We hire out mobility equipment and need a standing electric power wheelchair: it drives its user about, raises them to standing, lays them flat and lifts their legs, all under power.
Each chair passes from user to user and is knocked about in homes, lifts and our vans.

1. We need 400 a year, built by a sheet-metal and welding workshop. Its welded frames come out within 2 mm either way, and its press brake cannot fold a channel nearly as deep as it is wide.
2. It carries a user of 150 kg at about 6 km/h and covers 15 km on a charge.
3. It climbs a 6 % ramp continuously and a short 12 % ramp, holds there with the power off, and crosses 20 mm door sills.
4. It goes from sitting to standing within 30 s, and stays stable with the user standing. Full speed is possible only in the normal sitting posture. A helper can lower a standing user without power.
5. Seated, it passes an 800 mm clear doorway and fits a lift car 1,400 mm deep.
6. It weighs at most 120 kg with batteries.
7. An armrest takes 500 N down or 250 N outward at its front end. The foot support takes 1,470 N from a standing user.
8. Whatever holds the user takes 735 N at each side of the hips, 450 N at each side of the chest and 600 N forward at the knees.
9. The user gets in and out with both feet on the floor.
10. One technician with hand tools resets the head, arm and knee supports for the next user, and changes any worn tyre without tyre levers.
11. Surfaces are wiped with disinfectant after each hire. The chair meets damp pavements and splashes.
12. It uses the sealed 12 V, 40 Ah batteries that our depots stock: 166 × 197 × 171 mm, 12 kg each, M6 terminals.

# The design

Positions are in mm: x forward from the drive axle, z up from the floor.

**1. What the 150 kg user asks of the chair**
Chair and user weigh 108 + 150 = 258 kg, or 2,531 N. With 2 % rolling drag, a 6 % ramp needs 202 N and a 12 % ramp 354 N. The hardest posture load is the first moment of rising, when the thighs are level.

**2. Big driven wheels behind, swivelling wheels in front**
Mid-wheel drive turns tighter, but its six wheels need a linked chassis to keep the driven pair loaded over a 20 mm sill. Front drive tends to swing its tail at 6 km/h, and the motors have no encoders to correct it. Rear drive leaves room for both batteries low down, between and just ahead of the driven wheels.

The 360 tyres turn at 88 rpm: 0.36 × π × 88 × 60 = 6.0 km/h. The front tyres are 240 and sweep a 150 radius about their stems. The stems therefore stand well outboard, at y 270, and the leg frame's rear edge is hollowed to pass them.

**3. Keeping a standing user from tipping the chair**
Standing, the user's weight lies at about x 600 and the chair's at about 290 (estimates). The front tyres touch at x 473. About that line the user tips with 150 × 0.127 = 19 kg m, while the chair holds with 108 × 0.183 = 20 kg m. That leaves next to nothing for a user who leans forward.

A permanently longer wheelbase would put large casters among the feet. Instead, four 75 mm casters sit round the foot support and touch down only at full stand. Even with its wheels trailing, the heel pair moves the tipping line to x 670.

To lower them, the knee pivot sits on an ear of the seat, 79 from the stand pivot. The knees sink 107 as the seat turns through 85°. A knee hinge on the stand pivot itself would leave the casters either dragging when seated or hanging when standing.

**4. Keeping the back upright while the seat swings**
An actuator between seat and back would tip the back forward with the seat, unless position sensors and a controller corrected it. The recline actuator instead runs from the base to the back as the long side of a parallelogram. It is 465 long, like the seat link, so the back keeps its 8° lean by geometry.

**5. Three self-locking actuators**
- Stand: head, arms and trunk (102 kg) at 0.465 m, thighs (30 kg) at 0.23 m and the moving frames need about 595 N m. The actuator gives 6,000 N × 0.126 m = 756 N m. Its 152 stroke at 7.5 mm/s takes 20 s. A hexagon on the motor is meant for a helper to wind it down.
- Recline: from flat, 102 kg at about 0.32 m and the back frame need about 350 N m (estimate); 4,000 N × 0.097 m gives 388.
- Legs: 3,000 N and 201 stroke. Holding the legs while the user rises takes about 2.2 kN (estimate).

The lift beam is 40 × 40 × 2 S355 tube. With 6 kN at mid-span, 6,000 × 360 / 4 / 3,540 mm³ = 153 MPa.

**6. Drive, brakes and sills**
Each 250 W gearmotor gives 22 N m rated and 80 peak. Two give 44 / 0.18 = 244 N continuously and 160 / 0.18 = 889 N at peak. A 20 mm sill, met square on from rest, takes about 830 N; a peak of 60 N m would give only 667. At its rated load a motor draws about 13 A (estimate), so 80 N m takes 13 × 80 / 22 = 47 A, within the power module's 50. At a standstill the two then draw at most about 68 A from the batteries (estimate), which the 50 A thermal breaker carries for the second or two that a sill takes. The spring brakes hold 2 × 2.9 × 32 / 0.18 = 1,030 N, against 304 N on a 12 % ramp. A lever frees the gears for pushing.

Each drive unit rides on a trailing arm with a coil-over shock. Its 15 mm of bump travel becomes 35 at the wheel.

**7. Pivots that accept 2 mm of weld error**
Machining whole frames would need a large mill. Each main pivot instead has a flanged bronze bush on a 14 mm steel sleeve, clamped by an M10 screw. Shims of 0 to 4 mm a side, in 0.5 leaves, take up the error. If the stand pivots alone share 6 kN, the pressure is 3,000 / (14 × 7) = 31 MPa.

**8. Parts that hire customers bend, move and wear**
- Armrest: 500 N at its nose gives 500 × 397 / 85 = 2.3 kN at the stop and 2.4 kN at the pivot. With 250 N outward, the 16 mm pin sees about 250 MPa, in S355.
- Knee support: it hooks on four sleeves and lifts off once its knobs are out. Slots give about 75 of depth. Spare holes in each cup give five heights, 20.5 apart.
- Headrest and joystick rail: both slide under star knobs. The armrest pads are fixed.
- Footplate: it folds up, and disc springs hold it there, which clears the floor for the feet.
- Wheel: once the tube is deflated, and never before, the inner lip unscrews and the tyre slides off.

**9. Electrics**
Two batteries in series feed a 50 A breaker and the power module. Relays drive the actuators, two in series for each motor lead, so one welded contact moves nothing unasked. Plain relays would hide such a weld. These are force-guided: each has a second contact that closes only when the first has let go, and all twelve lie in the signal that allows full speed, so a weld keeps the chair at a creep. Home contacts let the seat rise only with the back up and legs down. With the seat, back or legs away from home, the chair creeps at 1 km/h. Cables follow the frames, with slack at every hinge. The relay board sits in an IP65 box.

**10. Making**
- Frames: sawn tube and laser-cut plate, mostly S235 and S355, welded in jigs and powder coated.
- Battery tray: too deep for the brake, so two bent halves are welded together.
- Caster forks: folded in a U die for the same reason.
- Rims: sand-cast A356, then machined. Pins, sleeves and bushes are turned.
- Fenders: drawn from stainless sheet. Back shell: vacuum-formed ABS.
- Cushions: moulded foam on plywood, with PU leatherette covers (the model still names leather).
- Bought: gearmotors, actuators, shocks, tyres, front caster wheels, 75 mm casters, controls, buckles and fasteners.

**11. Assembly and service**
1. Weld; bore the head tubes and ream the pivots in line; coat; press in the bushes.
2. Fit front casters, wheel locks, leg actuator, batteries, and electronics with their leads.
3. Hang the trailing arms with their gearmotors; add shocks, fenders and wheels.
4. Pin on the seat, back and leg frame with their actuators, shimming each pivot.
5. Add cushions, straps, headrest, armrests, hip belt and knee support.
6. Lay the cables and try every posture under load.

With the seat raised, the deck lifts off for battery changes. Each drive wheel comes off with four screws.

**12. Check against the brief**
- 400 a year: not shown; hours per chair and suppliers for cast, drawn and moulded parts have to be settled. Workshop's limits: the shims take up 2 mm at the main pivots, but 6.6 holes leave M6 screws only 0.3 either way, so cushion boards, armrest mounts and fenders must be drilled to each frame.
- 150 kg: to be tested; the actuators and the lift beam hold by the sums above, but the recline actuator has only about a tenth in hand, on an estimate: weigh the back and redo that sum before release. Speed: met, 6.0 km/h.
- 15 km: to be tested. 960 Wh at 70 % use and about 28 Wh/km suggests 24 km.
- Ramps and holding: met, 244 N against 202, 889 against 354 and 1,030 against 304.
- 20 mm sill: to be tested. Square on from rest it needs about 830 N, against 889 at peak. With half the weight on the driven wheels that takes a grip of 830 / 1,266 = 0.66, so the start at the sill must be tried on dry and damp floors. Where the tyres slip, the chair needs a run-up or must take one wheel at a time.
- Standing: met in 20 s; stability to be tested. Speed interlock: met. Hand lowering: not shown; the hexagon is there, but a helper's reach to it under the sinking seat, the turns and the effort have to be worked out.
- Lying flat: stability to be tested. The weight then comes close to the drive axle, and two small anti-tip wheels, 245 behind it, are meant to stop the chair from going over. They hang 46 off the floor, so it drops back about 11° first; whether they then hold it must be calculated.
- Doorway: met driving forward, 658 wide. On reversing, a caster can swing out to 420 from the centre line, so the turn must start clear of the frame.
- Lift car: met, at most about 1,235 long.
- Mass: open, at 108 kg specified, which is what the drawn and bought parts add up to (estimate). That leaves 12 kg for what is still to be added, so weigh the first chair.
- Armrest: to be tested; the pivot pin holds by the sum above, but mount and welds are not worked out. Foot support: to be tested; the four casters are rated at 100 kg each, so that either pair alone carries 200 kg and holds the user. Rated at 60 kg, a pair would carry only 120. They are no larger than 75, since the heel pair barely clears the front tyres.
- Hip and chest anchorages: to be tested. The chest buckle is rated at 1.5 kN.
- Knees: to be tested. If one knee takes all 600 N, S355 brackets of 5 mm plate would see an estimated 335 MPa, which is a thin margin. They are of 8 mm plate: 335 × 5 / 8 = 209 MPa, and about 209 × 221 / 180 = 257 with the cups at their highest.
- Feet on the floor: not shown. The footplate folds out of the way, but the seat's front edge is about 555 high, against about 440 for a median man's knee hollow. A lower seat, or getting out with it part raised, must be worked out. Tyre change: met; a front tyre is foam-filled and is changed with its wheel.
- Resetting: missed for the arms, since only the rails under the pads slide. The headrest adjusts in height, and the knee support in depth and height, with a spanner. The armrests must become adjustable in height too, down as well as up, without the back shell having to come off. How their mounts then clear the hip belt, the seat's bolsters and the cables has to be worked out.
- Disinfectant and splashes: to be tested. The boards' bare plywood must be sealed first.
- Stock batteries: met; two need 332 × 197 and the tray gives 336 × 202.
- Knocks in homes, lifts and vans: not shown; blows to forks, footplate and armrests need sums and trials.

Still open: the footplate has no height setting, a real limit in a hire fleet, and the buyer has yet to say whether it needs one. The footplate is no step either, and there safety is missed: the empty chair tips under about 99 kg on it. The base therefore needs front anti-tip wheels too, and their reach has to be worked out to clear feet, sills and the lowered footplate. Neither these wheels nor the armrests' height setting is in the model below yet, and no chair may go out until both are. There is no separate emergency stop, only the joystick's off key; one within a helper's reach must be added. Front tyre and heel caster pass within about 6 mm at half lift. Two frames, each 2 mm out, can leave 2, so the gap must be widened.

design.py (build123d, millimetres) builds the pieces and their assembly, and ends with product, the parts list, where each made piece names the folder of its shop programs. Its other words: bodies: what moves as one, the first standing still; joins: how the copies of a body hold; joints: a tree, each at 0 in the pose drawn; stops: copies that meet at the end of a range; loops: pins that close a linkage; rolls: how it runs on the floor; springs: their two ends; cables: drawn only; order: each copy with the way it comes from, and how far; show: about six seconds of the product at work; along: threaded on before the wire is fixed; carries: the load of its use; yearly: how many are made in a year; spec: the ratings, loads, sizes and flows of such a product; drives: what moves each axis; tools: tool points with their payload. Part 1 of 5:

FILE: design.py
"""Standing power wheelchair, rear-wheel drive, drawn fully standing. x is forward from the drive axle, y to the user's left."""
import math
from collections import defaultdict
from contextlib import contextmanager

from build123d import *


# ---------------------------------------------------------------- axes, as (x, z)
STAND_PIVOT, STAND_ANGLE = (518, 450), 85
KNEE_PIVOT, LEG_LEAN, LEG_RAISED = (570, 390), 10, 85     # ahead of plumb
THIGH, BACK_LEAN = 465, 8                    # stand pivot to hip pivot
BASE_RAKE = 4                                # rails and footplate rise toward the front
TRAIL_PIVOT = (258, 250)                     # of the trailing arms
FOOT_PIVOT, FOOT_FLIP = (44, -306), 86.1     # from the knee, along the leg; the footplate folds up against the calf pad
ARM_PIVOT = (21, 303)                        # from the hip, along the back

WORLD = Location()
BASE = Pos(STAND_PIVOT[0], 0, STAND_PIVOT[1]) * Rot(0, -BASE_RAKE, 0)
SEAT = Pos(STAND_PIVOT[0], 0, STAND_PIVOT[1]) * Rot(0, STAND_ANGLE, 0)
BACK = SEAT * Pos(-THIGH, 0, 0) * Rot(0, -STAND_ANGLE - BACK_LEAN, 0)
LEG = Pos(KNEE_PIVOT[0], 0, KNEE_PIVOT[1]) * Rot(0, -LEG_LEAN, 0)
FOOT = LEG * Pos(FOOT_PIVOT[0], 0, FOOT_PIVOT[1]) * Rot(0, LEG_LEAN - BASE_RAKE, 0)


def seen(point, of, within=WORLD):
    """An (x, z) point of one link in the coordinates of another."""
    p = (within.inverse() * of * Pos(point[0], 0, point[1])).position
    return p.X, p.Z


def polar(radius, angle, centre=(0, 0)):
    return centre[0] + radius * math.cos(math.radians(angle)), centre[1] + radius * math.sin(math.radians(angle))


# ---------------------------------------------------------------- stock and pivots
TUBE, WALL, LIGHT_WALL, HEAVY_WALL, TUBE_CORNER = 25, 2, 1.5, 2.5, 3
PLATE, THIN_PLATE, THICK_PLATE, BOARD, HIDE, CREASE = 5, 3, 8, 9, 1, 4
CLEAR = {4: 4.5, 5: 5.5, 6: 6.6, 8: 9, 10: 11}           # clearance holes
CLOSE_M8 = 8.4
ACCESS = {5: 10, 6: 11}                                    # lets a screw's head into a tube, so that it clamps one wall only
# Each pivot is a bronze bush on a steel sleeve, which an M10 screw clamps to the other link
PIVOT_D, PIVOT_PLAY, END_PLAY, LEAD_IN = 14, 0.1, 0.5, 0.3
SHIM = 2                                                   # at each side of a pivot, 0 to 4 in leaves of 0.5 as measured at assembly: it takes up what welding leaves
BUSH_D, BUSH_PRESS, BUSH_FLANGE_D, BUSH_FLANGE = 18, 0.05, 24, 2
PIVOT_HOLE, PIVOT_WASHER, SEAT_SLEEVE_D = 10.2, 2, 16
PIVOT_SLEEVE = PLATE + BUSH_FLANGE + 2 * END_PLAY
PIN_D, PIN_PLAY, PIN_HEAD_D, PIN_HEAD = 10, 0.08, 15, 3
CLIP_GROOVE_D, CLIP_GROOVE, PIN_TIP = 8, 1.1, 3
EYE_WIDTH, EYE_R, LUG_GAP, SPIGOT = 20, 12, 21, 4
STUD_D, STUD_COLLAR_D, STUD_SPIGOT_D, STUD_WASHER = 12, 18, 14, 2.5     # a stud passes through what carries it and is welded on both sides
STEM_THREAD, STEM_THREAD_LONG, STEM_HEX, STEM_HEAD, STEM_COLLAR = 12, 20, 22, 7, (21, 40, 6)     # collar: neck, flange, its height
STEM_KNURL, KNURL_PRESS = (16, 4.5), 0.05     # the knurl's crests stand 0.15 over its diameter
STEM_WASHER, HEAVY_WASHER, WASHER = (24, 13, 3), 4, 1.6     # EN 14399-6 M12; thickness of DIN 6340 M8, and of ISO 7089 M8 and DIN 9021 M6
TAP_PILOT, CLINCH_HOLE = 3.4, 5.4                          # for 4.2 tapping screws and M4 clinch nuts

# ---------------------------------------------------------------- base, from the stand pivot along the rails
RAIL_Y, RAIL_REAR, RAIL_FRONT = 190, -610, 5
RAIL_IN, RAIL_OUT = RAIL_Y - TUBE / 2, RAIL_Y + TUBE / 2
TOP_RAIL_Z, LOW_RAIL_Z = -35, -135
WINDOW = TOP_RAIL_Z - LOW_RAIL_Z - TUBE
WINDOW_Z = (TOP_RAIL_Z + LOW_RAIL_Z) / 2
REAR_POST_X, MID_POST_X, FRONT_POST_X = RAIL_REAR + TUBE / 2, -367, RAIL_FRONT - TUBE / 2
FRONT_BEAM = 40                                            # width of the front cross tube
HANGER_XS, HANGER_SLANT, SILL_HALF, TRAY_Z = (REAR_POST_X, -207.5), 24, 132, -312
HANGER_DROP = LOW_RAIL_Z - TUBE / 2 - TRAY_Z
SIDE_PLATE_X, SIDE_PLATE = -147, (90, 90)
BUMPER_X, BUMPER = -416, (20, 11)
LOCK_XS = (-334, -302)                                     # wheel lock screws
TIPPER_Y, TIPPER_LONG, TIPPER_AXLE, TIPPER_WHEEL = 105, 194, 178, (50, 20)     # anti-tip arms, back from the rear sill
CLIP, CLIP_BORE, RAIL_CLIP_XS = 14, 8.4, {-1: (-440, -200), 1: (-200,)}     # cable clips
# battery box and what it carries
BATTERY, BATTERY_XS, TERMINAL = (166, 197, 171), (-512, -344), (60, 72)
TRAY_SHEET, TRAY_HALF, TRAY_FRONT, TRAY_HIGH, TRAY_LIP, TRAY_LIP_END = 1, 102, -200, 192, 26, -400
DRAIN = (130, 60)                                          # a slot under each end of a battery
TRAY_VENT, TRAY_VENTS = 124, ((-512, 40, 152), (-344, 40, 112))     # in its sides: length; middle, lower and upper edge
STOP_HIGH, STOP_ARM, STOP_XS, STOP_SCREW_Z = 22, (13, 6), (-596, -260), 14     # the stops reach from wall to wall; height of their arms at root and tip
WEBBING, BATTERY_TAIL = 1.5, 80
DECK_SHEET, DECK_XS, DECK_SCREW_XS, DECK_SCREW_Y = 2, (-592, -268), (-578, -414), 117
DECK_Z = TRAY_Z + TRAY_HIGH + DECK_SHEET
MODULE, MODULE_AT, MODULE_SCREW, SOCKET_PITCH = (84, 124, 44), (-316, 28), 68, 24
BOX, BOX_AT, BOX_WALL, BOX_LID, BOX_EAR = (121, 171, 55), (-492, 45), 2.5, 10, 8     # the posture board's splash-proof box
GLAND_XS, GLAND_Z, GLAND_WALL, GLAND_LONG = (-40, -20, 0, 20, 40), 24, 7, 22         # in its left end: handset, stand, recline, legs, supply
PCB, PCB_Y, PCB_Z, PCB_HOLES = (100, 120, 1.6), -10, 10, [(x, y) for x in (-45, 45) for y in (-55, 42)]
BREAKER_AT, CONNECTOR_AT, BREAKER, CONNECTOR = (-530, -72), (-440, -72), (46, 22), (70, 16)

# ---------------------------------------------------------------- drive wheels
TYRE_D, TYRE_WIDE, DRIVE_Y = 360, 76, 285
AXLE_Z = TYRE_D / 2
RIM_LIP_R, BEAD_R, RIM_HALF, RIM_LIP, LIP_FILLET, BARREL_R = 116, 101.2, 30, 7, 2.5, 96     # the 202.4 bead seat of an 8 inch rim
BEAD_Z = RIM_HALF - RIM_LIP
FLANGE_R, FLANGE_SCREW_R, FLANGE_BOSS, FLANGE_TAPPED, FLANGE_DRILLED = 97, 94, 8, 18, 23     # the inner lip is a ring that unscrews to take the tyre
FLANGE_TAB_R, FLANGE_BLEND_R = 9, 30                       # a tab inside the ring for each screw
DISC_BACK, SPOKES, SPOKE_ROOT_R, SPOKE_GROOVE, CAST_DRAFT, CAST_FILLET = 21, 6, 63, (3, 1.2), 2, 2
WINDOW_FLARE = (105, 5)                                    # each window opens out toward the lip: radius at the face, and depth
WHEEL_BOLT_R, WHEEL_BOLTS, SPOT_FACE, GROOVE_RS, NOTCH_RS, NOTCH_Y = 52, 4, (18, 1.5), (46, 97), (92, 97), 9     # grooves and notches stop short of the lip's root
VALVE_D, VALVE_R = 8, 86                                   # angled valve behind a window
HUB_PILOT_D, HUB_FLANGE_D, HUB_FLANGE, HUB_NECK_D, HUB_BACK, HUB_NOSE, HUB_RECESS_D, HUB_FLOOR = 66, 122, 12, 36, -32, 42, 44, 22
HUB_HOLE_D, HUB_HOLE_R = 22, 46                            # between the wheel screws, to save weight
SHAFT_D, KEY, KEY_LONG, KEYWAY_TOP = 17, 5, 50, 10.8       # DIN 6885 A 5 x 5 key
TRAIL_TUBE, TRAIL_Z, TRAIL_SLOPE, TRAIL_BEND_R, TRAIL_TAIL, TRAIL_HORN = (30, 20), 104, 60, 90, -42, 17
TRAIL_BOSS, TRAIL_BUSH = (24, 56), 12                       # a cross tube in the arm's eye, with a bush in each end
TRAIL_SLEEVE = TRAIL_BOSS[1] + 2 * (BUSH_FLANGE + END_PLAY)
TRAIL_GAP = TRAIL_SLEEVE + 2 * SHIM                        # between the lugs
GEARBOX_XS, GEARBOX_YS, GEARBOX_TOP, GEARBOX_STEP = (-30, 60), (106, 225), 242, (172, 220)     # it is lower where it lies under the rail
GEARBOX_Z = TRAIL_Z + TRAIL_TUBE[0] / 2 + PLATE
GEARBOX_SCREWS = [(x, y) for x in (-16, 45) for y in (135, 212)]
MOTOR_D, MOTOR_Y, MOTOR_Z, MOTOR_END, BRAKE_END = 72, 140, 206, 196, 238
SHOCK_Y, SHOCK_LOW, SHOCK_POST_Z = 223, (135, 150), -92
SHOCK_HIGH = seen((MID_POST_X, SHOCK_POST_Z), BASE)
SHOCK_LONG, SHOCK_COIL_D, SHOCK_WIRE, SHOCK_EYE = math.dist(SHOCK_LOW, SHOCK_HIGH), 35, 6.5, (STUD_D, 18)     # eye: bore, width
SHOCK_COILS, SHOCK_RATE, SHOCK_PRELOAD, SHOCK_BUMP, SHOCK_DROOP = 7, 110, 110, 15, 3     # N/mm and N; the empty chair sinks by the droop, a 75 kg user 3 more, 150 kg 7
FENDER_CENTRE, FENDER_R, FENDER_SKIRT_R, FENDER_HALF, FENDER_SHEET = (15, 178), 231, 212, 42, 0.8
FENDER_MID, FENDER_SPAN, FENDER_SCREW_Y = 97, 56, 14       # degrees up from the front, and to each end
STAY_ANGLES, STAY_WIDE, STAY_END = (50, 144), 22, 307
LOCK_PIVOT, LOCK_SHOE, LOCK_KNOB, LOCK_Y = (216, 318), (193, 186), (219, 415), 237

# ---------------------------------------------------------------- front casters
CASTER_X, CASTER_Y, CASTER_TRAIL, CASTER_TURNS, CASTER_D, CASTER_WIDE = 503, 270, 30, {-1: -22, 1: -28}, 240, 70
HEAD_D, HEAD_Z, HEAD_LONG, HEAD_BORE, HEAD_TOP_SEAT, HEAD_CAP = 42, 292, 76, 31, 17, 16
STEM_BEARING, WHEEL_BEARING, SEAT_PRESS = (15, 35, 11, 21.4), (10, 26, 8, 15.1), 0.01     # 6202 and 6000 in M7 seats
FORK_TOP, FORK_INSIDE, FORK_WIDE, CASTER_HUB = 281, 86, 50, 56
GUARD_SHEET, GUARD_WIDE, GUARD_SWEEP, GUARD_TAIL = 1.5, 60, 44, 56     # its tail ends where it passes the leg frame
WEB_HIGH, WEB_GAP = 54, 9                                  # two webs hold each head tube

# ---------------------------------------------------------------- actuators
STAND_BASE_PIN, STAND_SEAT_PIN, STAND_Y = (432, 130), (-123, -33), 0
RECLINE_CRANK, RECLINE_Y = (-84, -80), -65                 # the short sides of the parallelogram
RECLINE_BASE_PIN = (STAND_PIVOT[0] + RECLINE_CRANK[0], STAND_PIVOT[1] + RECLINE_CRANK[1])
RECLINE_BACK_PIN = seen([a + b for a, b in zip(seen((0, 0), BACK), RECLINE_CRANK)], WORLD, BACK)
LEG_BASE_PIN, LEG_FRAME_PIN, LEG_Y = (210, 320), (-46, -192), -123
ANCHOR_Z, ANCHOR_END = -66, -103                            # the arm on the right middle post that carries the leg actuator
STAND_TUBE, RECLINE_TUBE, LEG_TUBE, ROD_D = (38, 262), (36, 286), (34, 322), 20     # outer tube: diameter, end

# ---------------------------------------------------------------- seat, from the stand pivot as when seated
SEAT_TUBE, SEAT_TOP, SEAT_HORN = (20, 40), 25, 14
SEAT_IN, SEAT_OUT = RAIL_Y - SEAT_TUBE[0] / 2, RAIL_Y + SEAT_TUBE[0] / 2
SEAT_UNDER = SEAT_TOP - SEAT_TUBE[1]
SEAT_CROSS_X, SEAT_SCREW_XS = -420, (-90, -330)
KNEE_ON_SEAT = seen(KNEE_PIVOT, WORLD, SEAT)
BELT_HALF, BELT_WIDE, BELT_THICK, BELT_LONG, BELT_R, BELT_SLOPE = 239, 102, 2, 368, 200, 35
BELT_START, BELT_LAP, TAPE = (408, 1024), 50, 1            # middle of its rear edge; degrees that the right half laps round the left corner
BINDING = (10, 0.8)
BAR_WIDE, BELT_BAR, BELT_SCREW_ZS = 16, (96, 6), (12, -36)  # each end is hemmed round a steel bar, which is screwed to the seat frame
BRACKET_OUT = BELT_HALF - 1.5 * BELT_THICK - BELT_BAR[1]
SEAT_SEAM_XS, BACK_SEAM_ZS, STITCH_SEAM, CROSS_SEAM = (-168, -34), (438, 634), 3, 3     # where the middle panels are sewn across; depth of the seams
CORE_D, CORE_PITCH, CORE_DEEP, VENT_D = 44, 56, 30, 40     # the foam is cored from behind and breathes through its board
# cushion rows: place along it, half width, height of the bolsters, height of the middle, half width of the middle panel
SEAT_ROWS = [(-472, 160, 34, 34, 110), (-469, 176, 50, 48, 120), (-458, 196, 62, 59, 134), (-436, 216, 69, 65, 148), (-390, 231, 75, 69, 160), (-330, 243, 88, 72, 166),
             (-250, 253, 99, 76, 170), (-150, 255, 104, 79, 172), (-72, 254, 103, 82, 172), (-38, 248, 96, 82, 170), (-22, 237, 83, 75, 164), (-15, 222, 64, 60, 155)]

# ---------------------------------------------------------------- back, from the hip pivot
UPRIGHT_Y, FRAME_FRONT, UPRIGHT_ZS = 160, -31, (-22, 620)
FRAME_X, FRAME_REAR, UPRIGHT_OUT = FRAME_FRONT - TUBE / 2, FRAME_FRONT - TUBE, UPRIGHT_Y + TUBE / 2
SHELL_SHEET, BACK_SCREW_Z, HANDLE_SCREW_ZS = 2, 200, (490, 532)
HANDLE_SPACER, HANDLE_POST, HANDLE_Z, HANDLE_D, HANDLE_LONG, GRIP_D = (16, 53), (445, 547), 459, 22, 72, 30
BACK_ROWS = [(120, 176, 54, 52, 115), (132, 202, 84, 68, 130), (155, 218, 103, 76, 138), (195, 228, 117, 80, 142), (250, 230, 119, 78, 142), (330, 230, 103, 70, 142),
             (410, 230, 80, 63, 142), (490, 228, 62, 56, 140), (560, 214, 52, 51, 136), (615, 196, 47, 47, 126), (646, 174, 42, 42, 112), (661, 148, 36, 36, 98), (668, 124, 30, 30, 84)]
POST_Y, POST_D, POST_FOOT, POST_KNEE, POST_RISE, HEAD_TILT = 75, 10, 585, 678, 168, 20
SOCKET_WIDE, SOCKET_HIGH, SOCKET_BORE = 16, 26, 10.5
# headrest rows: place along the posts, half width, depth before and behind them
HEAD_ROWS = [(30, 90, 40, 21, 0), (33, 102, 52, 27, 0), (44, 115, 63, 33, 0), (68, 124, 70, 37, 0), (124, 128, 72, 38, 0), (172, 123, 69, 36, 0), (203, 109, 60, 31, 0), (218, 88, 47, 25, 0), (223, 66, 35, 19, 0)]
HEAD_SEAM, HEAD_BAND, BAND_CORNERS = 2, 8, ((118.5, 37), (116, 130.5, 200), (117, 60))     # depth of the face's seam; the band between the two panels: half its width; half width and radius below, at the side and above
HARNESS, STRAP_BAR, STRAP_SCREWS = 50, (48, 5), (-14, 14)  # chest and shoulder straps; each is hemmed round a bar and screwed through the back frame
SHOULDER_Y, SHOULDER_SCREW_Z, SHOULDER_BUCKLE, SHOULDER_TAIL = 114, UPRIGHT_ZS[1] - TUBE / 2, (50, 550), 160
CHEST_ROOT_Z, CHEST_HALF, CHEST_FRONT, CHEST_TAIL = 456, 231, (158, 161, 336), 138     # let out, it is 1090 from edge to edge of the back
CHEST_SAG_XS, SAG_R = (70, 92), 5                          # it hangs slack, in two slanting folds
BUCKLE, BUCKLE_MOUTH, BUCKLE_PINCH = (44, 60, 11), 18, 0.2
FLAP_SHEET, FLAP_HALF = 2, 205

# ---------------------------------------------------------------- armrests, from the hip pivot
MOUNT_Y, MOUNT_PLATE, MOUNT_WEB_X, MOUNT_WEB_Y, MOUNT_ZS, MOUNT_NOSE = 232, 6, -42, 184, (205, 348), 46
MOUNT_OUT, MOUNT_SCREWS, STUB, STUB_END = MOUNT_Y + MOUNT_PLATE, [(212, 228), (212, 325)], (35, 10), 224     # bars from the upright
ARM_PIN_D, ARM_BUSH, ARM_THREAD, ARM_WASHER = 16, (19, 25, 5), (18, 10), 2.5     # bush: seat, flange, its thickness; thread: length, size
ARM_Y, ARM_SHEET = MOUNT_OUT + ARM_BUSH[2] + END_PLAY + TUBE / 2, 1.5
ARM_XS, SLEEVE_XS, SLEEVE_Z, STOP_D, STOP_HEAD = (5, 372), (4, 288), 216, 16, (17, 4)     # the upper tube runs on inside the pad's nose
ARM_POST_X, ARM_PLATE_XS = 270, (78, 285)
DOWN_STOP, UP_STOP = (SLEEVE_XS[0] - STOP_D / 2, SLEEVE_Z + 2), (-14, 335)
KNOB_XS, PAD_SCREW_XS, PAD_ANGLE_XS, ARM_CLIP_XS, ARM_CLIP_Z = (108, 266), (218, 272), (120, 286), (100, 205), 262
SLIDE, SLIDE_LONG, SLIDE_ENDS, END_SOCKET = 20, 390, {-1: 486, 1: 432}, 44
JOYSTICK_SCREWS, STICK_X, STICK_Z = (14, 54), -41, 54        # from the rail's front end
MOUNT_CLIP, SHELL_CLIP, CLIP_TAPE = (-18, 255), (10, 188), 0.1     # for the joystick's cable; for the handset's, behind the shell's rim, on its adhesive film
ARM_PAD_WIDE, PAD_RECESS = 46, 2
REFLECTOR, REFLECTOR_AT = (88, 32, 8), (340, 270)
HANDSET, HANDSET_AT, HANDSET_TILT, HANDSET_BOSS = (165, 55, 18), (136, 280), 18, 10
HOOK_WIDE, HOOK_YS, HOOK_THICK = 24, (-48, -34, -24), 2.5  # the spring hook on its back: tip, throat and top

# ---------------------------------------------------------------- legs, from the knee pivot
EAR_Y = SEAT_IN - PLATE
HANGER_Y, BRACKET_Y = EAR_Y - END_PLAY - SHIM - PLATE, SEAT_IN + BUSH_FLANGE + END_PLAY
BRACKET_SCREW, LEG_CROSS_X, LEG_CROSS_ZS, CALF_SCREW_Y = (0, -62), 3, (-95, -180), 100
CALF_ROWS = [(-222, 155, 23, 23, 124), (-215, 161, 29, 29, 128), (-198, 164, 32, 32, 132), (-80, 164, 32, 32, 132), (34, 164, 32, 32, 132), (51, 161, 29, 29, 128), (58, 155, 23, 23, 124)]
KNEE_X, KNEE_Z, KNEE_Y, CROSSBAR_HIGH, SLOT_PITCH, CROSSBAR_BOLT_X, CROSSBAR_KNOB_X = 311, 180, 87, 64, 41, 222, 248
GUIDE_D, GUIDE_HEAD, HOOK_LIFT = 12, (17, 4), 9             # the crossbar hooks over four sleeves; with the knobs out it lifts off
CROSSBAR_Y, KNOB_STUD, KNEE_KNOB_STUD = BRACKET_Y - THIN_PLATE, 12, 20
KNEE_SHELL, KNEE_SHELL_HIGH, KNEE_FLAT, KNEE_R, KNEE_SPLAY, KNEE_WING, KNEE_FOAM, KNEE_RIM = 3, 196, 54, 36, 78, 68, 16, 9
WING_SLOTS, WING_SLOT_WIDE = ((19, 152), (48, 96)), 18     # from the wing's root, and length
KNEE_SCREW_Y, KNEE_SCREW_ZS, RIB, WINDOW_CORNER = 19, (SLOT_PITCH / 2, 86), 10, 5
FOOT_TUBE, FOOT_TAIL, FOOT_TOE, FOOT_BEND_R, FOOT_CROSS_XS, FOOT_SHEET, MAT, MAT_REAR = 20, -13, 232, 60, (22, 127), 1.5, 2, (-44, 42)
# The footplate turns on two sleeves; a disc spring on each presses with 540 N, and their friction keeps it folded
FOOT_PIVOT_D, DISC_SPRING, DISC_FREE, DISC_FITTED = 12, (25, 12.2, 0.7), 1.6, 1.1     # DIN 2093 C 25
FOOT_OUT = HANGER_Y - DISC_FITTED - SHIM
FOOT_Y, FOOT_SLEEVE_D, FOOT_RIB, FOOT_RIB_XS = FOOT_OUT - FOOT_TUBE / 2, 13, (6, 10), (76, 160)
FOOT_STOP_X, FOOT_STOP_D, FOOT_STOP_LONG = 65, 14, 16      # the side tubes rest on a stop in each hanger's nose
FOOT_STOP = (FOOT_STOP_X, -(FOOT_TUBE + FOOT_STOP_D) / 2)
SOCKET_D, SOCKET_ZS, SOCKET_TAPPED, SOCKET_RECESS_D, SOCKET_CAP, TOE_ANGLE = 25, (86, 123), 19, 19, 5, 62
HEEL_X = 692
SMALL_D, SMALL_WIDE, SMALL_TRAIL = 75, 24, 22
SMALL_TURNS = {("heel", -1): 15, ("heel", 1): 15, ("toe", -1): -150, ("toe", 1): -75}     # where each wheel trails


# ================================================================ sketches and stock shapes
def rounded(corners):
    """A closed outline through (x, y) or (x, y, radius)."""
    points = [c[:2] for c in corners]
    if sum(a[0] * b[1] - b[0] * a[1] for a, b in zip(points, points[1:] + points[:1])) < 0:
        points.reverse()
    with BuildSketch() as sketch:
        Polygon(*points, align=None)
        for x, y, radius in (c for c in corners if len(c) > 2 and c[2]):
            fillet(sketch.vertices().sort_by_distance((x, y, 0))[0], radius)
    return sketch.sketch


def strip(path, thick, radius):
    """The section of a bent strip about its centre line; radius is inside, and a corner may name its own."""
    ways = [(Vector(*b[:2]) - Vector(*a[:2])).normalized() for a, b in zip(path, path[1:])]
    sides = {1: [], -1: []}
    for corner, a, b in zip(path, ways[:1] + ways, ways + ways[-1:]):
        out, turn = Vector(-a.Y - b.Y, a.X + b.X) / (1 + a.dot(b)), a.cross(b).Z
        for side, points in sides.items():
            p = Vector(*corner[:2]) + out * side * thick / 2
            points.append((p.X, p.Y, abs(turn) > 1e-6 and (corner[2] if len(corner) > 2 else radius) + thick * (side * turn < 0)))
    return rounded(sides[1] + sides[-1][::-1])


def plate(corners, thick, holes=()):
    """A flat piece on XY with round holes (x, y, d)."""
    with BuildPart() as part:
        with BuildSketch():
            add(rounded(corners))
            for x, y, d in holes:
                with Locations((x, y)):
                    Circle(d / 2, mode=Mode.SUBTRACT)
        extrude(amount=thick)
    return part.part


def oblong(x0, x1, y0, y1, radius=0):
    return [(x0, y0, radius), (x1, y0, radius), (x1, y1, radius), (x0, y1, radius)]


def box_section(wide, high, wall):
    with BuildSketch() as sketch:
        RectangleRounded(wide, high, TUBE_CORNER)
        RectangleRounded(wide - 2 * wall, high - 2 * wall, TUBE_CORNER - wall, mode=Mode.SUBTRACT)
    return sketch.sketch


def tube(x0, x1, wide=TUBE, high=TUBE, wall=WALL, across=(), upright=(), under=()):
    """Square tube along X. Holes: across (x, z, d) and upright (x, d) through both walls, under (x, d) through the lower one."""
    with BuildPart() as part:
        extrude(Plane.YZ.offset(x0) * box_section(wide, high, wall), x1 - x0)
        for x, z, d in across:
            with Locations(Plane.XZ.shift_origin((x, 0, 0)).location * Pos(0, z)):
                Cylinder(d / 2, wide, mode=Mode.SUBTRACT)
        for x, d in upright:
            with Locations((x, 0, 0)):
                Cylinder(d / 2, high, mode=Mode.SUBTRACT)
        for x, d in under:
            with Locations((x, 0, -high / 2)):
                Cylinder(d / 2, high, mode=Mode.SUBTRACT)
    return part.part


def turned(profile):
    """A round piece about Z from its half section (radius, z)."""
    with BuildPart() as part:
        revolve(Plane.XZ * rounded(profile), Axis.Z)
    return part.part


def ring(outside, bore, long):
    return turned([(bore / 2, 0), (outside / 2, 0), (outside / 2, long), (bore / 2, long)])


def other_hand(left):
    with BuildPart() as part:
        add(mirror(left, Plane.XZ, mode=Mode.PRIVATE))
    return part.part


def evenly(rows, count=30):
    """Rows at even steps, on curves that pass through the given ones and never overshoot them."""
    steps = [math.hypot(b[0] - a[0], max(abs(v - u) for u, v in zip(a[1:4], b[1:4]))) for a, b in zip(rows, rows[1:])]
    rates = [[(v - u) / h for u, v in zip(a, b)] for a, b, h in zip(rows, rows[1:], steps)]
    slopes = [rates[0], *([2 * p * q / (p + q) if p * q > 0 else 0 for p, q in zip(a, b)] for a, b in zip(rates, rates[1:])), rates[-1]]
    out = []
    for i in range(count):
        s, k = i * sum(steps) / (count - 1), 0
        while k < len(steps) - 1 and s > steps[k]:
            s, k = s - steps[k], k + 1
        t, h = s / steps[k], steps[k]
        out.append([(1 + 2 * t) * (1 - t) ** 2 * a + t * (1 - t) ** 2 * h * p + t * t * (3 - 2 * t) * b + t * t * (t - 1) * h * q for a, b, p, q in zip(rows[k], rows[k + 1], slopes[k], slopes[k + 1])])
    return out


def shrunk(rows, by):
    """The even rows of a cushion, so far under its skin."""
    rows, out = evenly(rows), []
    for k, row in enumerate(rows):
        a, b = rows[max(k - 1, 0)], rows[min(k + 1, len(rows) - 1)]
        run, rise = b[0] - a[0], [v - u for u, v in zip(a[1:4], b[1:4])]
        steep = max(rise, key=abs)
        shift = by * ({0: 1, len(rows) - 1: -1}.get(k) or steep / math.hypot(run, steep))
        out.append((row[0] + shift, *(v + (shift * r - by * math.hypot(run, r)) / run for v, r in zip(row[1:4], rise)), row[4] + 0.7 * by))
    return out


def cushion(rows, under, floor, seam_xs=(), skirt=BOARD + 3):
    """An upholstered shape along X, standing on z = floor, so far under its skin. With seam_xs it has its seams: along the bolsters, beside the middle panel."""
    sections, (seam, stitch) = [], (CREASE, STITCH_SEAM) if seam_xs else (0, 0)
    for x, half, bolster, middle, panel in shrunk(rows, under):
        side, rise = half - panel, bolster - skirt
        sunk = 0.7 * stitch * min(1, rise / 45)            # it runs out where the bolster is low
        edge = (half - 0.15 * side - sunk, skirt + 0.87 * rise - sunk)
        wall = [(half, skirt), (half - 0.03 * side, skirt + 0.5 * rise), *[(half - 0.09 * side, skirt + 0.75 * rise)] * bool(stitch), edge]
        bulge = [edge, *[(half - 0.25 * side, skirt + 0.955 * rise)] * bool(stitch), (half - 0.42 * side, bolster), (panel + 0.25 * side, middle + 0.55 * (bolster - middle)), (panel, middle - seam)]
        flanks = [wall, bulge] if stitch else [wall + bulge[1:]]
        crown = [(panel, middle - seam), (0.8 * panel, middle - 0.2 * seam), (0.4 * panel, middle + 0.6), (0, middle + 1)]
        curves = [*flanks, crown + [(-y, z) for y, z in crown[-2::-1]], *[[(-y, z) for y, z in flank[::-1]] for flank in flanks[::-1]]]
        right, left = Vector(x, half, floor), Vector(x, -half, floor)
        sections.append(Wire([Edge.make_line(right, (x, half, skirt)), *[Edge.make_spline([Vector(x, y, z) for y, z in curve]) for curve in curves], Edge.make_line((x, -half, skirt), left), Edge.make_line(left, right)]))
    body = Solid.make_loft(sections)
    for seam_x in seam_xs:
        *_, middle, panel = min(evenly(rows, 300), key=lambda row: abs(row[0] - seam_x))
        with BuildPart(mode=Mode.PRIVATE) as groove:
            with Locations(Pos(seam_x, 0, middle + 1.5) * Rot(90, 0, 0)):
                Cylinder(CROSS_SEAM + under, 2 * panel)
        body -= groove.part
    return body


def plan(rows, under):
    """A cushion's outline from above, so far inside its skin."""
    edge = [(x, half) for x, half, *_ in shrunk(rows, 0)]
    with BuildSketch() as sketch:
        with BuildLine():
            Spline(*[(x, -y) for x, y in edge])
            Line((edge[-1][0], -edge[-1][1]), edge[-1])
            Spline(*edge[::-1])
            Line(edge[0], (edge[0][0], -edge[0][1]))
        make_face()
        if under:
            offset(amount=-under)
    return sketch.sketch


def grid(x0, rows, columns):
    return [(x0 + CORE_PITCH * i, CORE_PITCH * (k - (columns - 1) / 2)) for i in range(rows) for k in range(columns)]


def cushion_board(rows, holes, vents):
    with BuildPart() as part:
        extrude(plan(rows, HIDE + 1.5), BOARD)
        with Locations(*holes):
            Hole(7.5 / 2)                                  # for M6 tee nuts
        with Locations(*vents):
            Hole(VENT_D / 2)
    return part.part


def cushion_foam(rows, seam_xs=(), cores=()):
    with BuildPart() as part:
        add(cushion(rows, HIDE, BOARD, seam_xs))
        if cores:
            with Locations(*[(x, y, BOARD + CORE_DEEP / 2) for x, y in cores]):
                Cone(CORE_D / 2, CORE_D / 2 - 2, CORE_DEEP, mode=Mode.SUBTRACT)
    return part.part


def cushion_cover(rows, seam_xs=()):
    with BuildPart() as part:
        add(cushion(rows, 0, 0, seam_xs))
        add(cushion(rows, HIDE, -5, seam_xs), mode=Mode.SUBTRACT)
    return part.part


# ================================================================ pivots and pins
def bush(long, bore=PIVOT_D, size=(BUSH_D, BUSH_FLANGE_D, BUSH_FLANGE)):
    """Flanged bronze bush; the flange stands on z = 0."""
    seat, flange, high = (size[0] + BUSH_PRESS) / 2, size[1] / 2, size[2]
    return turned([(bore / 2, -long), (seat - 0.5, -long), (seat, 0.5 - long), (seat, 0), (flange, 0), (flange, high), (bore / 2, high)])


def make_pivot_bush():
    return bush(PLATE)


def make_trailing_bush():
    return bush(TRAIL_BUSH)


def make_armrest_bush():
    return bush(TUBE, ARM_PIN_D, ARM_BUSH)


def sleeve(hole, bore, long):
    """It turns in that hole, and goes in with its end z = 0 first."""
    r = (hole - PIVOT_PLAY) / 2
    return turned([(bore / 2, 0), (r - LEAD_IN, 0), (r, LEAD_IN), (r, long), (bore / 2, long)])


def make_pivot_sleeve():
    return sleeve(PIVOT_D, PIVOT_HOLE, PIVOT_SLEEVE)


def make_trailing_sleeve():
    return sleeve(PIVOT_D, PIVOT_HOLE, TRAIL_SLEEVE)


def make_footplate_sleeve():
    return sleeve(FOOT_PIVOT_D, 8.2, PLATE + DISC_FITTED)


def make_seat_sleeve():
    """Welded through the seat tube, which the pivot screw would crush."""
    return ring(SEAT_SLEEVE_D - 0.1, PIVOT_HOLE, SEAT_TUBE[0])


def threaded_end(z, long, d):
    """Half section from a shoulder at z down to the axis: relief, thread and lead-in."""
    return [(d / 2 - 1.1, z), (d / 2 - 1.1, z - 3), (d / 2, z - 3), (d / 2, z - long + 1.1), (d / 2 - 1.1, z - long), (0, z - long)]


ARM_JOURNAL = ARM_BUSH[2] + TUBE + 2 * END_PLAY
PIN_GRIP = LUG_GAP + 2 * PLATE + END_PLAY
SHOCK_IN, SHOCK_GRIP = SHOCK_Y - SHOCK_EYE[1] / 2 - END_PLAY, SHOCK_EYE[1] + STUD_WASHER + 2 * END_PLAY
TIPPER_COLLAR, TIPPER_GRIP = 3, TIPPER_WHEEL[1] + STUD_WASHER + 2 * END_PLAY


def clipped_end(grip, d=PIN_D):
    """Half section of a pin from z = 0 down: journal, groove for a DIN 6799 clip, tip."""
    r, tip = (d - PIN_PLAY) / 2, -grip - CLIP_GROOVE - PIN_TIP
    return [(r, 0), (r, -grip), (CLIP_GROOVE_D / 2, -grip), (CLIP_GROOVE_D / 2, -grip - CLIP_GROOVE), (r, -grip - CLIP_GROOVE), (r, tip + 0.8), (r - 0.8, tip), (0, tip)]


def make_clevis_pin():
    return turned([(0, PIN_HEAD), (PIN_HEAD_D / 2, PIN_HEAD), (PIN_HEAD_D / 2, 0), *clipped_end(PIN_GRIP)])


def stud(spigot, collar, grip):
    """A welded pin for an eye or a wheel: spigot, collar, and journal with room for a washer under its clip."""
    r, top = STUD_SPIGOT_D / 2 - 0.05, collar + spigot
    return turned([(0, top), (r - 0.8, top), (r, top - 0.8), (r, collar), (STUD_COLLAR_D / 2, collar), (STUD_COLLAR_D / 2, 0), *clipped_end(grip, STUD_D)])


def make_upper_shock_stud():
    return stud(TUBE, SHOCK_IN - RAIL_OUT, SHOCK_GRIP)


def make_lower_shock_stud():
    return stud(THICK_PLATE, SHOCK_IN - SEAT_OUT - THICK_PLATE, SHOCK_GRIP)


def make_tipper_axle():
    return stud(TUBE, TIPPER_COLLAR, TIPPER_GRIP)


def make_armrest_pin():
    r = (ARM_PIN_D - PIVOT_PLAY) / 2
    return turned([(0, MOUNT_PLATE), (r, MOUNT_PLATE), (r, 0.4 - ARM_JOURNAL), (r - 0.4, -ARM_JOURNAL), *threaded_end(-ARM_JOURNAL, *ARM_THREAD)])


def make_armrest_stop():
    with BuildPart() as part:
        add(turned([(0, SPIGOT), (PIN_D / 2 - 0.1, SPIGOT), (PIN_D / 2 - 0.1, 0), (STOP_D / 2, 0), (STOP_D / 2, -ARM_JOURNAL), (0, -ARM_JOURNAL)]))
        with BuildSketch(Plane.XY.offset(-ARM_JOURNAL)):
            RegularPolygon(STOP_HEAD[0] / 2, 6, major_radius=False)
        extrude(amount=-STOP_HEAD[1])
    return part.part


# ================================================================ base frame
def make_top_rail():
    return tube(RAIL_REAR, RAIL_FRONT, wall=LIGHT_WALL)


def make_lower_rail():
    return tube(RAIL_REAR, RAIL_FRONT, upright=[(x, CLEAR[6]) for x in LOCK_XS], under=[(x, ACCESS[6]) for x in LOCK_XS])


def make_post():
    return tube(-WINDOW / 2, WINDOW / 2)


def make_shock_post():
    return tube(-WINDOW / 2, WINDOW / 2, across=[(SHOCK_POST_Z - WINDOW_Z, 0, STUD_SPIGOT_D)])


def make_rear_cross_tube():
    return tube(-RAIL_IN, RAIL_IN, wall=LIGHT_WALL)


def make_front_beam():
    return tube(-RAIL_IN, RAIL_IN, wide=FRONT_BEAM)


def make_hanger():
    """Mitred to lie flat under the lower rail and on the sill."""
    half = HANGER_DROP / 2 / math.cos(math.radians(HANGER_SLANT))
    normal = (*polar(1, HANGER_SLANT), 0)
    with BuildPart() as part:
        add(tube(-half - TUBE, half + TUBE))
        split(bisect_by=Plane((half, 0, 0), z_dir=normal), keep=Keep.BOTTOM)
        split(bisect_by=Plane((-half, 0, 0), z_dir=normal), keep=Keep.TOP)
    return part.part


def make_sill():
    return tube(-SILL_HALF, SILL_HALF)


def make_tipper_arm():
    return tube(-TIPPER_LONG, 0, wall=LIGHT_WALL, across=[(-TIPPER_AXLE, 0, STUD_SPIGOT_D)])


def make_pivot_lug():
    """Runs down the front post to the lower rail, where it carries the head tube's webs."""
    knee, foot, front, post = TOP_RAIL_Z - TUBE / 2 + 4, LOW_RAIL_Z - 11, RAIL_FRONT + 2, -38
    return plate([(-52, knee, 3), (post, knee - 12, 10), (post, LOW_RAIL_Z + 20, 10), (-48, LOW_RAIL_Z + 8, 3), (-48, foot, 3), (front, foot, 1.5), (front, -20, 10), (17, -10, 10), (17, 17, 16), (-14, 17, 16), (-52, -24, 5)], PLATE, [(0, 0, BUSH_D)])


TRAIL_ON_BASE = seen(TRAIL_PIVOT, WORLD, BASE)


def make_trailing_stub():
    """Holds a trailing lug off the lower rail."""
    return tube(TUBE / 2, TRAIL_GAP / 2, wide=FRONT_BEAM)


def make_trailing_lug():
    (x, z), half = TRAIL_ON_BASE, FRONT_BEAM / 2 - 1
    top, under = LOW_RAIL_Z + TUBE / 2 - 1, LOW_RAIL_Z - TUBE / 2
    return plate([(x - half, top, 2), (x + half, top, 2), (x + half, under, 20), (x + 13, z - 14, 12), (x - 13, z - 14, 12), (x - half, under, 20)], PLATE, [(x, z, PIVOT_HOLE)])


def make_side_plate():
    with BuildPart() as part:
        with BuildSketch():
            RectangleRounded(*SIDE_PLATE, 3)
            with Locations((24, -3)):                      # keyhole
                RectangleRounded(20, 30, 4, mode=Mode.SUBTRACT)
                SlotOverall(58, 6, rotation=90, mode=Mode.SUBTRACT)
        extrude(amount=WALL)
    return part.part


def make_leg_anchor_arm():
    return tube(-RAIL_IN, ANCHOR_END)


def make_leg_anchor_lug():
    """Two of them take the leg actuator's eye between them."""
    x, z = seen(LEG_BASE_PIN, WORLD, BASE)
    front, under = MID_POST_X + TUBE / 2, ANCHOR_Z - TUBE / 2
    return plate([(front, ANCHOR_Z + 10), (front, under), (front - 22, under), (front - 22, under - 6, 4), (x + 4, z - 19, 12), (x + 19, z + 3, 12), (front + 6, ANCHOR_Z + 10, 4)], PLATE, [(x, z, PIN_D)])


def make_cradle():
    """Carries the foot of the stand actuator between the front sill and the front beam."""
    x, z = seen(STAND_BASE_PIN, WORLD, BASE)
    sill, beam = HANGER_XS[1] + TUBE / 2, TOP_RAIL_Z - TUBE / 2
    return plate([(sill, TRAY_Z - TUBE + 2), (sill, TRAY_Z - 2), (x - 30, z + 14, 20), (x + 36, z + 14, 14), (-42, -235, 40), (-30, beam), (0, beam), (-8, -250, 60), (x + 45, z - 26, 40), (x - 20, z - 26, 40)],
                 PLATE, [(x, z, PIN_D)])


def make_recline_lug():
    x, z = seen(RECLINE_BASE_PIN, WORLD, BASE)
    beam = TOP_RAIL_Z - TUBE / 2
    return plate([(x - 14, z - 14, 13), (x - 14, z + 14, 13), (RAIL_FRONT - FRONT_BEAM - 8, z + 14, 6), (RAIL_FRONT - FRONT_BEAM + 2, beam), (RAIL_FRONT - 3, beam), (-14, z - 14, 20)], PLATE, [(x, z, PIN_D)])


def make_caster_web():
    return plate(oblong(RAIL_OUT + PLATE, CASTER_Y - math.sqrt(HEAD_D ** 2 - WEB_GAP ** 2) / 2, 0, WEB_HIGH), PLATE)


def make_head_tube():
    seat, deep = (STEM_BEARING[1] - SEAT_PRESS) / 2, STEM_BEARING[2]
    top = HEAD_LONG - HEAD_TOP_SEAT
    return turned([(seat + 0.5, 0), (HEAD_D / 2, 0), (HEAD_D / 2, HEAD_LONG), (seat + 0.5, HEAD_LONG), (seat, HEAD_LONG - 0.5), (seat, top), (HEAD_BORE / 2, top), (HEAD_BORE / 2, deep), (seat, deep), (seat, 0.5)])


def make_left_tray_half():
    """The battery tray is too deep for the brake in one piece."""
    half, t = TRAY_HALF - TRAY_SHEET / 2, TRAY_SHEET
    with BuildPart() as part:
        section = strip([(0, t / 2), (half, t / 2), (half, TRAY_HIGH - t / 2), (half + TRAY_LIP, TRAY_HIGH - t / 2)], t, t)
        extrude(Plane.YZ.offset(RAIL_REAR) * section, TRAY_FRONT - RAIL_REAR)
        side = rounded([(RAIL_REAR, -1), (TRAY_FRONT, -1), (TRAY_FRONT, 130, 10), (TRAY_LIP_END, 178, 3), (TRAY_LIP_END, TRAY_HIGH + 1), (RAIL_REAR, TRAY_HIGH + 1)])
        extrude(Plane.XZ * side, 2 * TRAY_HALF, both=True, mode=Mode.INTERSECT)
        with Locations(*[(x, DECK_SCREW_Y, TRAY_HIGH) for x in DECK_SCREW_XS]):
            Hole(CLINCH_HOLE / 2, 2 * t)
        with BuildSketch():
            with Locations(*[(x, TRAY_HALF / 2) for x in BATTERY_XS]):
                SlotOverall(*DRAIN)
        extrude(amount=t, mode=Mode.SUBTRACT)
        with BuildSketch(Plane.XZ.offset(-TRAY_HALF)):
            add([rounded(oblong(x - TRAY_VENT / 2, x + TRAY_VENT / 2, low, high, 20)) for x, low, high in TRAY_VENTS])
        extrude(amount=t, mode=Mode.SUBTRACT)
    return part.part


def make_right_tray_half():
    return other_hand(make_left_tray_half())


def angle_bar(x0, x1, leg, wall, holes):
    """Equal angle along X with its corner on the axis; holes (x, z, d) go through the upright leg."""
    with BuildPart() as part:
        extrude(Plane.YZ.offset(x0) * rounded([(0, 0), (leg, 0), (leg, wall), (wall, wall), (wall, leg), (0, leg)]), x1 - x0)
        for x, z, d in holes:
            with Locations(Pos(x, 0, z) * Rot(90, 0, 0)):
                Cylinder(d / 2, 4 * wall, mode=Mode.SUBTRACT)
    return part.part


def make_battery_stop():
    wall, middle = TRAY_HALF - TRAY_SHEET, HARNESS / 2
    side = [(wall, 0, 2), (wall, STOP_ARM[1]), (middle + 4, STOP_ARM[0], 4), (middle - 2, STOP_HIGH, 3)]
    return plate(side + [(-x, *rest) for x, *rest in side[::-1]], PLATE, [(x, STOP_SCREW_Z, 6) for x in STRAP_SCREWS])


BATTERY_MID, STOP_OUT = sum(STOP_XS) / 2, (STOP_XS[1] - STOP_XS[0]) / 2 + PLATE


def make_battery_strap():
    """One of two halves: from its hem round a bar on the stop, over a battery to the buckle, where its tail draws it tight."""
    t, top, fold = WEBBING, BATTERY[2] + WEBBING / 2, BUCKLE[0] / 2 - BUCKLE_MOUTH + WEBBING / 2
    inner, outer, hem = STOP_OUT + t / 2, STOP_OUT + 1.5 * t + STRAP_BAR[1], STOP_SCREW_Z - HEM
    edge, mouth = BATTERY_XS[1] - BATTERY_MID + BATTERY[0] / 2 + t, BATTERY[2] + (BUCKLE[2] - FOLD) / 2
    path = [(outer, STOP_SCREW_Z + 12), (outer, hem), (inner, hem), (inner, STOP_HIGH + 8, 100), (edge + t / 2, top), (BUCKLE[0], top, 40), (BUCKLE[0] / 2 + 3, mouth, 40),
            (fold, mouth), (fold, mouth + FOLD), (fold + BATTERY_TAIL, mouth + FOLD)]
    with BuildPart() as part:
        extrude(Plane.XZ * strip(path, t, t), HARNESS / 2, both=True)
        with Locations(*[Pos(STOP_OUT, y, STOP_SCREW_Z) * Rot(0, 90, 0) for y in STRAP_SCREWS]):
            Hole(CLEAR[6] / 2, BAR_WIDE)
    return part.part


BOX_SCREWS = [(a * (BOX[0] / 2 + BOX_EAR), b * 45) for a in (1, -1) for b in (1, -1)]
LID_SCREWS = [(a * (BOX[0] / 2 - 6), b * (BOX[1] / 2 - 6)) for a in (1, -1) for b in (1, -1)]
PCB_SCREWS = [(x, PCB_Y + y) for x, y in PCB_HOLES]
MODULE_SCREWS = [(MODULE_AT[0], MODULE_AT[1] + b * MODULE_SCREW) for b in (1, -1)]
SMALL_SCREWS = [(x, y + b * 22) for x, y in (BREAKER_AT, CONNECTOR_AT) for b in (1, -1)]
DECK_SCREWS = [(x, s * DECK_SCREW_Y) for x in DECK_SCREW_XS for s in (1, -1)]


def make_deck():
    """Lid of the battery box, which spreads the power module's heat; the control box closes its window."""
    wide, (rear, front), (x, y) = TRAY_HALF + TRAY_LIP, DECK_XS, BOX_AT
    corners = [(rear, -wide, 6), (TRAY_LIP_END, -wide, 6), (TRAY_LIP_END, 8 - TRAY_HALF, 6), (front, 8 - TRAY_HALF, 6), (front, wide, 6), (rear, wide, 6)]
    with BuildPart() as part:
        add(plate(corners, DECK_SHEET, [(*p, CLEAR[4]) for p in DECK_SCREWS] + [(*p, TAP_PILOT) for p in [(x + a, y + b) for a, b in BOX_SCREWS] + MODULE_SCREWS + SMALL_SCREWS]))
        extrude(rounded(oblong(x - 50, x + 50, y - 72, y + 52, 10)), DECK_SHEET, mode=Mode.SUBTRACT)
    return part.part


def make_posture_board():
    return plate(oblong(-PCB[0] / 2, PCB[0] / 2, -PCB[1] / 2, PCB[1] / 2), PCB[2], [(x, y, 3.2) for x, y in PCB_HOLES])


# ================================================================ drive wheels, trailing arms, fenders
TRAIL_CORNER = (TRAIL_PIVOT[0] - (TRAIL_PIVOT[1] - TRAIL_Z) / math.tan(math.radians(TRAIL_SLOPE)), TRAIL_Z)
TRAIL_PATH = [(TRAIL_TAIL, 0, TRAIL_Z), (TRAIL_CORNER[0], 0, TRAIL_Z), Plane.XZ.from_local_coords(polar(TRAIL_HORN, TRAIL_SLOPE, TRAIL_PIVOT))]

def make_trailing_arm():
    with BuildPart() as part:
        with BuildLine() as path:
            FilletPolyline(*TRAIL_PATH, radius=TRAIL_BEND_R)
        sweep(Plane(TRAIL_PATH[0], (0, 0, 1), (1, 0, 0)) * box_section(*TRAIL_TUBE, HEAVY_WALL), path.wire())
        with Locations(Pos(TRAIL_PIVOT[0], 0, TRAIL_PIVOT[1]) * Rot(90, 0, 0)):
            Hole(TRAIL_BOSS[0] / 2)
    return part.part


def make_trailing_boss():
    return ring(TRAIL_BOSS[0] - 0.1, BUSH_D, TRAIL_BOSS[1])


def make_tail_cap():
    """Closes the trailing arm, so that its end keeps its shape under the gearmotor."""
    high, wide = (size / 2 - 1 for size in TRAIL_TUBE)
    return plate(oblong(-wide, wide, -high, high, TUBE_CORNER - 1), THIN_PLATE)


def make_motor_plate():
    return plate(oblong(GEARBOX_XS[0] + 2, GEARBOX_XS[1] - 3, GEARBOX_SCREWS[0][1] - 12, GEARBOX_YS[1], 8), PLATE, [(*p, CLEAR[8]) for p in GEARBOX_SCREWS] + [(15, 154, 42)])


def make_shock_lug():
    x, z = SHOCK_LOW
    return plate([(x - 40, TRAIL_Z - 6, 4), (x + 12, TRAIL_Z - 2, 4), (x + 14, z + 14, 13), (x - 12, z + 14, 13)], THICK_PLATE, [(x, z, STUD_SPIGOT_D)])


def spoke_gap():
    """What lies between two spokes, about the X axis."""
    return rounded([(SPOKE_ROOT_R, -15, 16), (RIM_LIP_R, -52), (RIM_LIP_R, 52), (SPOKE_ROOT_R, 15, 16)])


WINDOW_R = BARREL_R - CAST_FILLET - 0.5


def spoke_window():
    with BuildSketch() as sketch:
        add(spoke_gap())
        Circle(WINDOW_R, mode=Mode.INTERSECT)
        fillet(sketch.vertices().group_by(Axis.X)[-1].filter_by(lambda v: abs(v.Y) > 1) or sketch.vertices().group_by(Axis.X)[-2], 3)
    return sketch.sketch


def spoke_opening(k):
    back, (mouth, deep) = Plane.XY.offset(DISC_BACK) * Rot(0, 0, 360 / SPOKES * k), WINDOW_FLARE
    with BuildPart() as part:
        extrude(back * spoke_gap(), 2 * (RIM_HALF - DISC_BACK), taper=-CAST_DRAFT)
        add(turned([(0, RIM_HALF - deep), (WINDOW_R, RIM_HALF - deep), (2 * mouth - WINDOW_R, RIM_HALF + deep), (0, RIM_HALF + deep)]), mode=Mode.INTERSECT)
        extrude(back * spoke_window(), RIM_HALF + deep - DISC_BACK, taper=-CAST_DRAFT)
    return part.part


FLANGE_SCREWS = [polar(FLANGE_SCREW_R, 360 / SPOKES * (k + 0.5)) for k in range(SPOKES)]


def flange_bosses(low):
    """One behind each spoke, drafted down to z = low."""
    high = DISC_BACK + CAST_FILLET - low
    with BuildPart() as part:
        with Locations((0, 0, low + high / 2)):
            with PolarLocations(FLANGE_SCREW_R, SPOKES, 180 / SPOKES):
                Cone(FLANGE_BOSS - high * math.tan(math.radians(CAST_DRAFT)), FLANGE_BOSS, high)
        Cylinder(BEAD_R - 2, 4 * RIM_HALF, mode=Mode.INTERSECT)
    return part.part


def make_rim():
    """Cast split rim for a 3.00-8 tyre, which slides on from the inner side; +z is outboard."""
    draft, tap_drill = (BEAD_Z + DISC_BACK) * math.tan(math.radians(CAST_DRAFT)), 2.5
    with BuildPart() as part:
        add(turned([(HUB_PILOT_D / 2, DISC_BACK), (BARREL_R, DISC_BACK, CAST_FILLET), (BARREL_R + draft, -BEAD_Z), (BEAD_R - 1, -BEAD_Z), (BEAD_R, 1 - BEAD_Z), (BEAD_R, BEAD_Z, LIP_FILLET),
                    (RIM_LIP_R, BEAD_Z), (RIM_LIP_R, RIM_HALF - 1.5), (RIM_LIP_R - 1.5, RIM_HALF), (HUB_PILOT_D / 2, RIM_HALF)]))
        add([spoke_opening(k) for k in range(SPOKES)], mode=Mode.SUBTRACT)
        add(flange_bosses(-BEAD_Z))
        with BuildSketch(Plane.XY.offset(RIM_HALF)):
            with PolarLocations(0, SPOKES, 180 / SPOKES):
                for (start, end), y in ((GROOVE_RS, 0), (NOTCH_RS, NOTCH_Y), (NOTCH_RS, -NOTCH_Y)):
                    with Locations(((start + end) / 2, y)):
                        SlotCenterToCenter(end - start, SPOKE_GROOVE[0])
        extrude(amount=-SPOKE_GROOVE[1], mode=Mode.SUBTRACT)
        with Locations((0, 0, RIM_HALF)):
            with PolarLocations(WHEEL_BOLT_R, WHEEL_BOLTS):
                CounterBoreHole(CLEAR[8] / 2, SPOT_FACE[0] / 2, SPOT_FACE[1])
        with Locations(*[(x, y, -BEAD_Z) for x, y in FLANGE_SCREWS]):
            add(turned([(0, 0), (3, 0), (3, FLANGE_TAPPED), (tap_drill, FLANGE_TAPPED), (tap_drill, FLANGE_DRILLED - 1.5), (0, FLANGE_DRILLED)]), mode=Mode.SUBTRACT)
        with Locations(Pos(-BEAD_R, 0, 0) * Rot(0, -90, 0)):
            Hole(VALVE_D / 2, 10)
    return part.part


def make_rim_flange():
    with BuildPart() as part:
        with BuildSketch() as sketch:
            Circle(RIM_LIP_R)
            Circle(FLANGE_R, mode=Mode.SUBTRACT)
            with Locations(*FLANGE_SCREWS):
                Circle(FLANGE_TAB_R)
            fillet(sketch.vertices().filter_by(lambda v: abs(math.hypot(v.X, v.Y) - FLANGE_R) < 1e-3), FLANGE_BLEND_R)
        extrude(amount=THICK_PLATE)
        with Locations(*FLANGE_SCREWS):
            Hole(CLEAR[6] / 2)
    return part.part


def make_hub():
    pilot, back = HUB_PILOT_D / 2 - 0.05, DISC_BACK - HUB_FLANGE
    with BuildPart() as part:
        add(turned([(SHAFT_D / 2, HUB_BACK), (HUB_NECK_D / 2, HUB_BACK), (HUB_NECK_D / 2, back), (HUB_FLANGE_D / 2, back), (HUB_FLANGE_D / 2, DISC_BACK), (pilot, DISC_BACK), (pilot, HUB_NOSE - 2),
                    (pilot - 2, HUB_NOSE), (HUB_RECESS_D / 2, HUB_NOSE), (HUB_RECESS_D / 2, HUB_FLOOR), (SHAFT_D / 2, HUB_FLOOR)]))
        Box(KEYWAY_TOP, KEY, 2 * HUB_NOSE, align=(Align.MIN, Align.CENTER, Align.CENTER), mode=Mode.SUBTRACT)
        with PolarLocations(WHEEL_BOLT_R, WHEEL_BOLTS):
            Hole(8 / 2)
        with PolarLocations(HUB_HOLE_R, WHEEL_BOLTS, 180 / WHEEL_BOLTS):
            Hole(HUB_HOLE_D / 2)
    return part.part
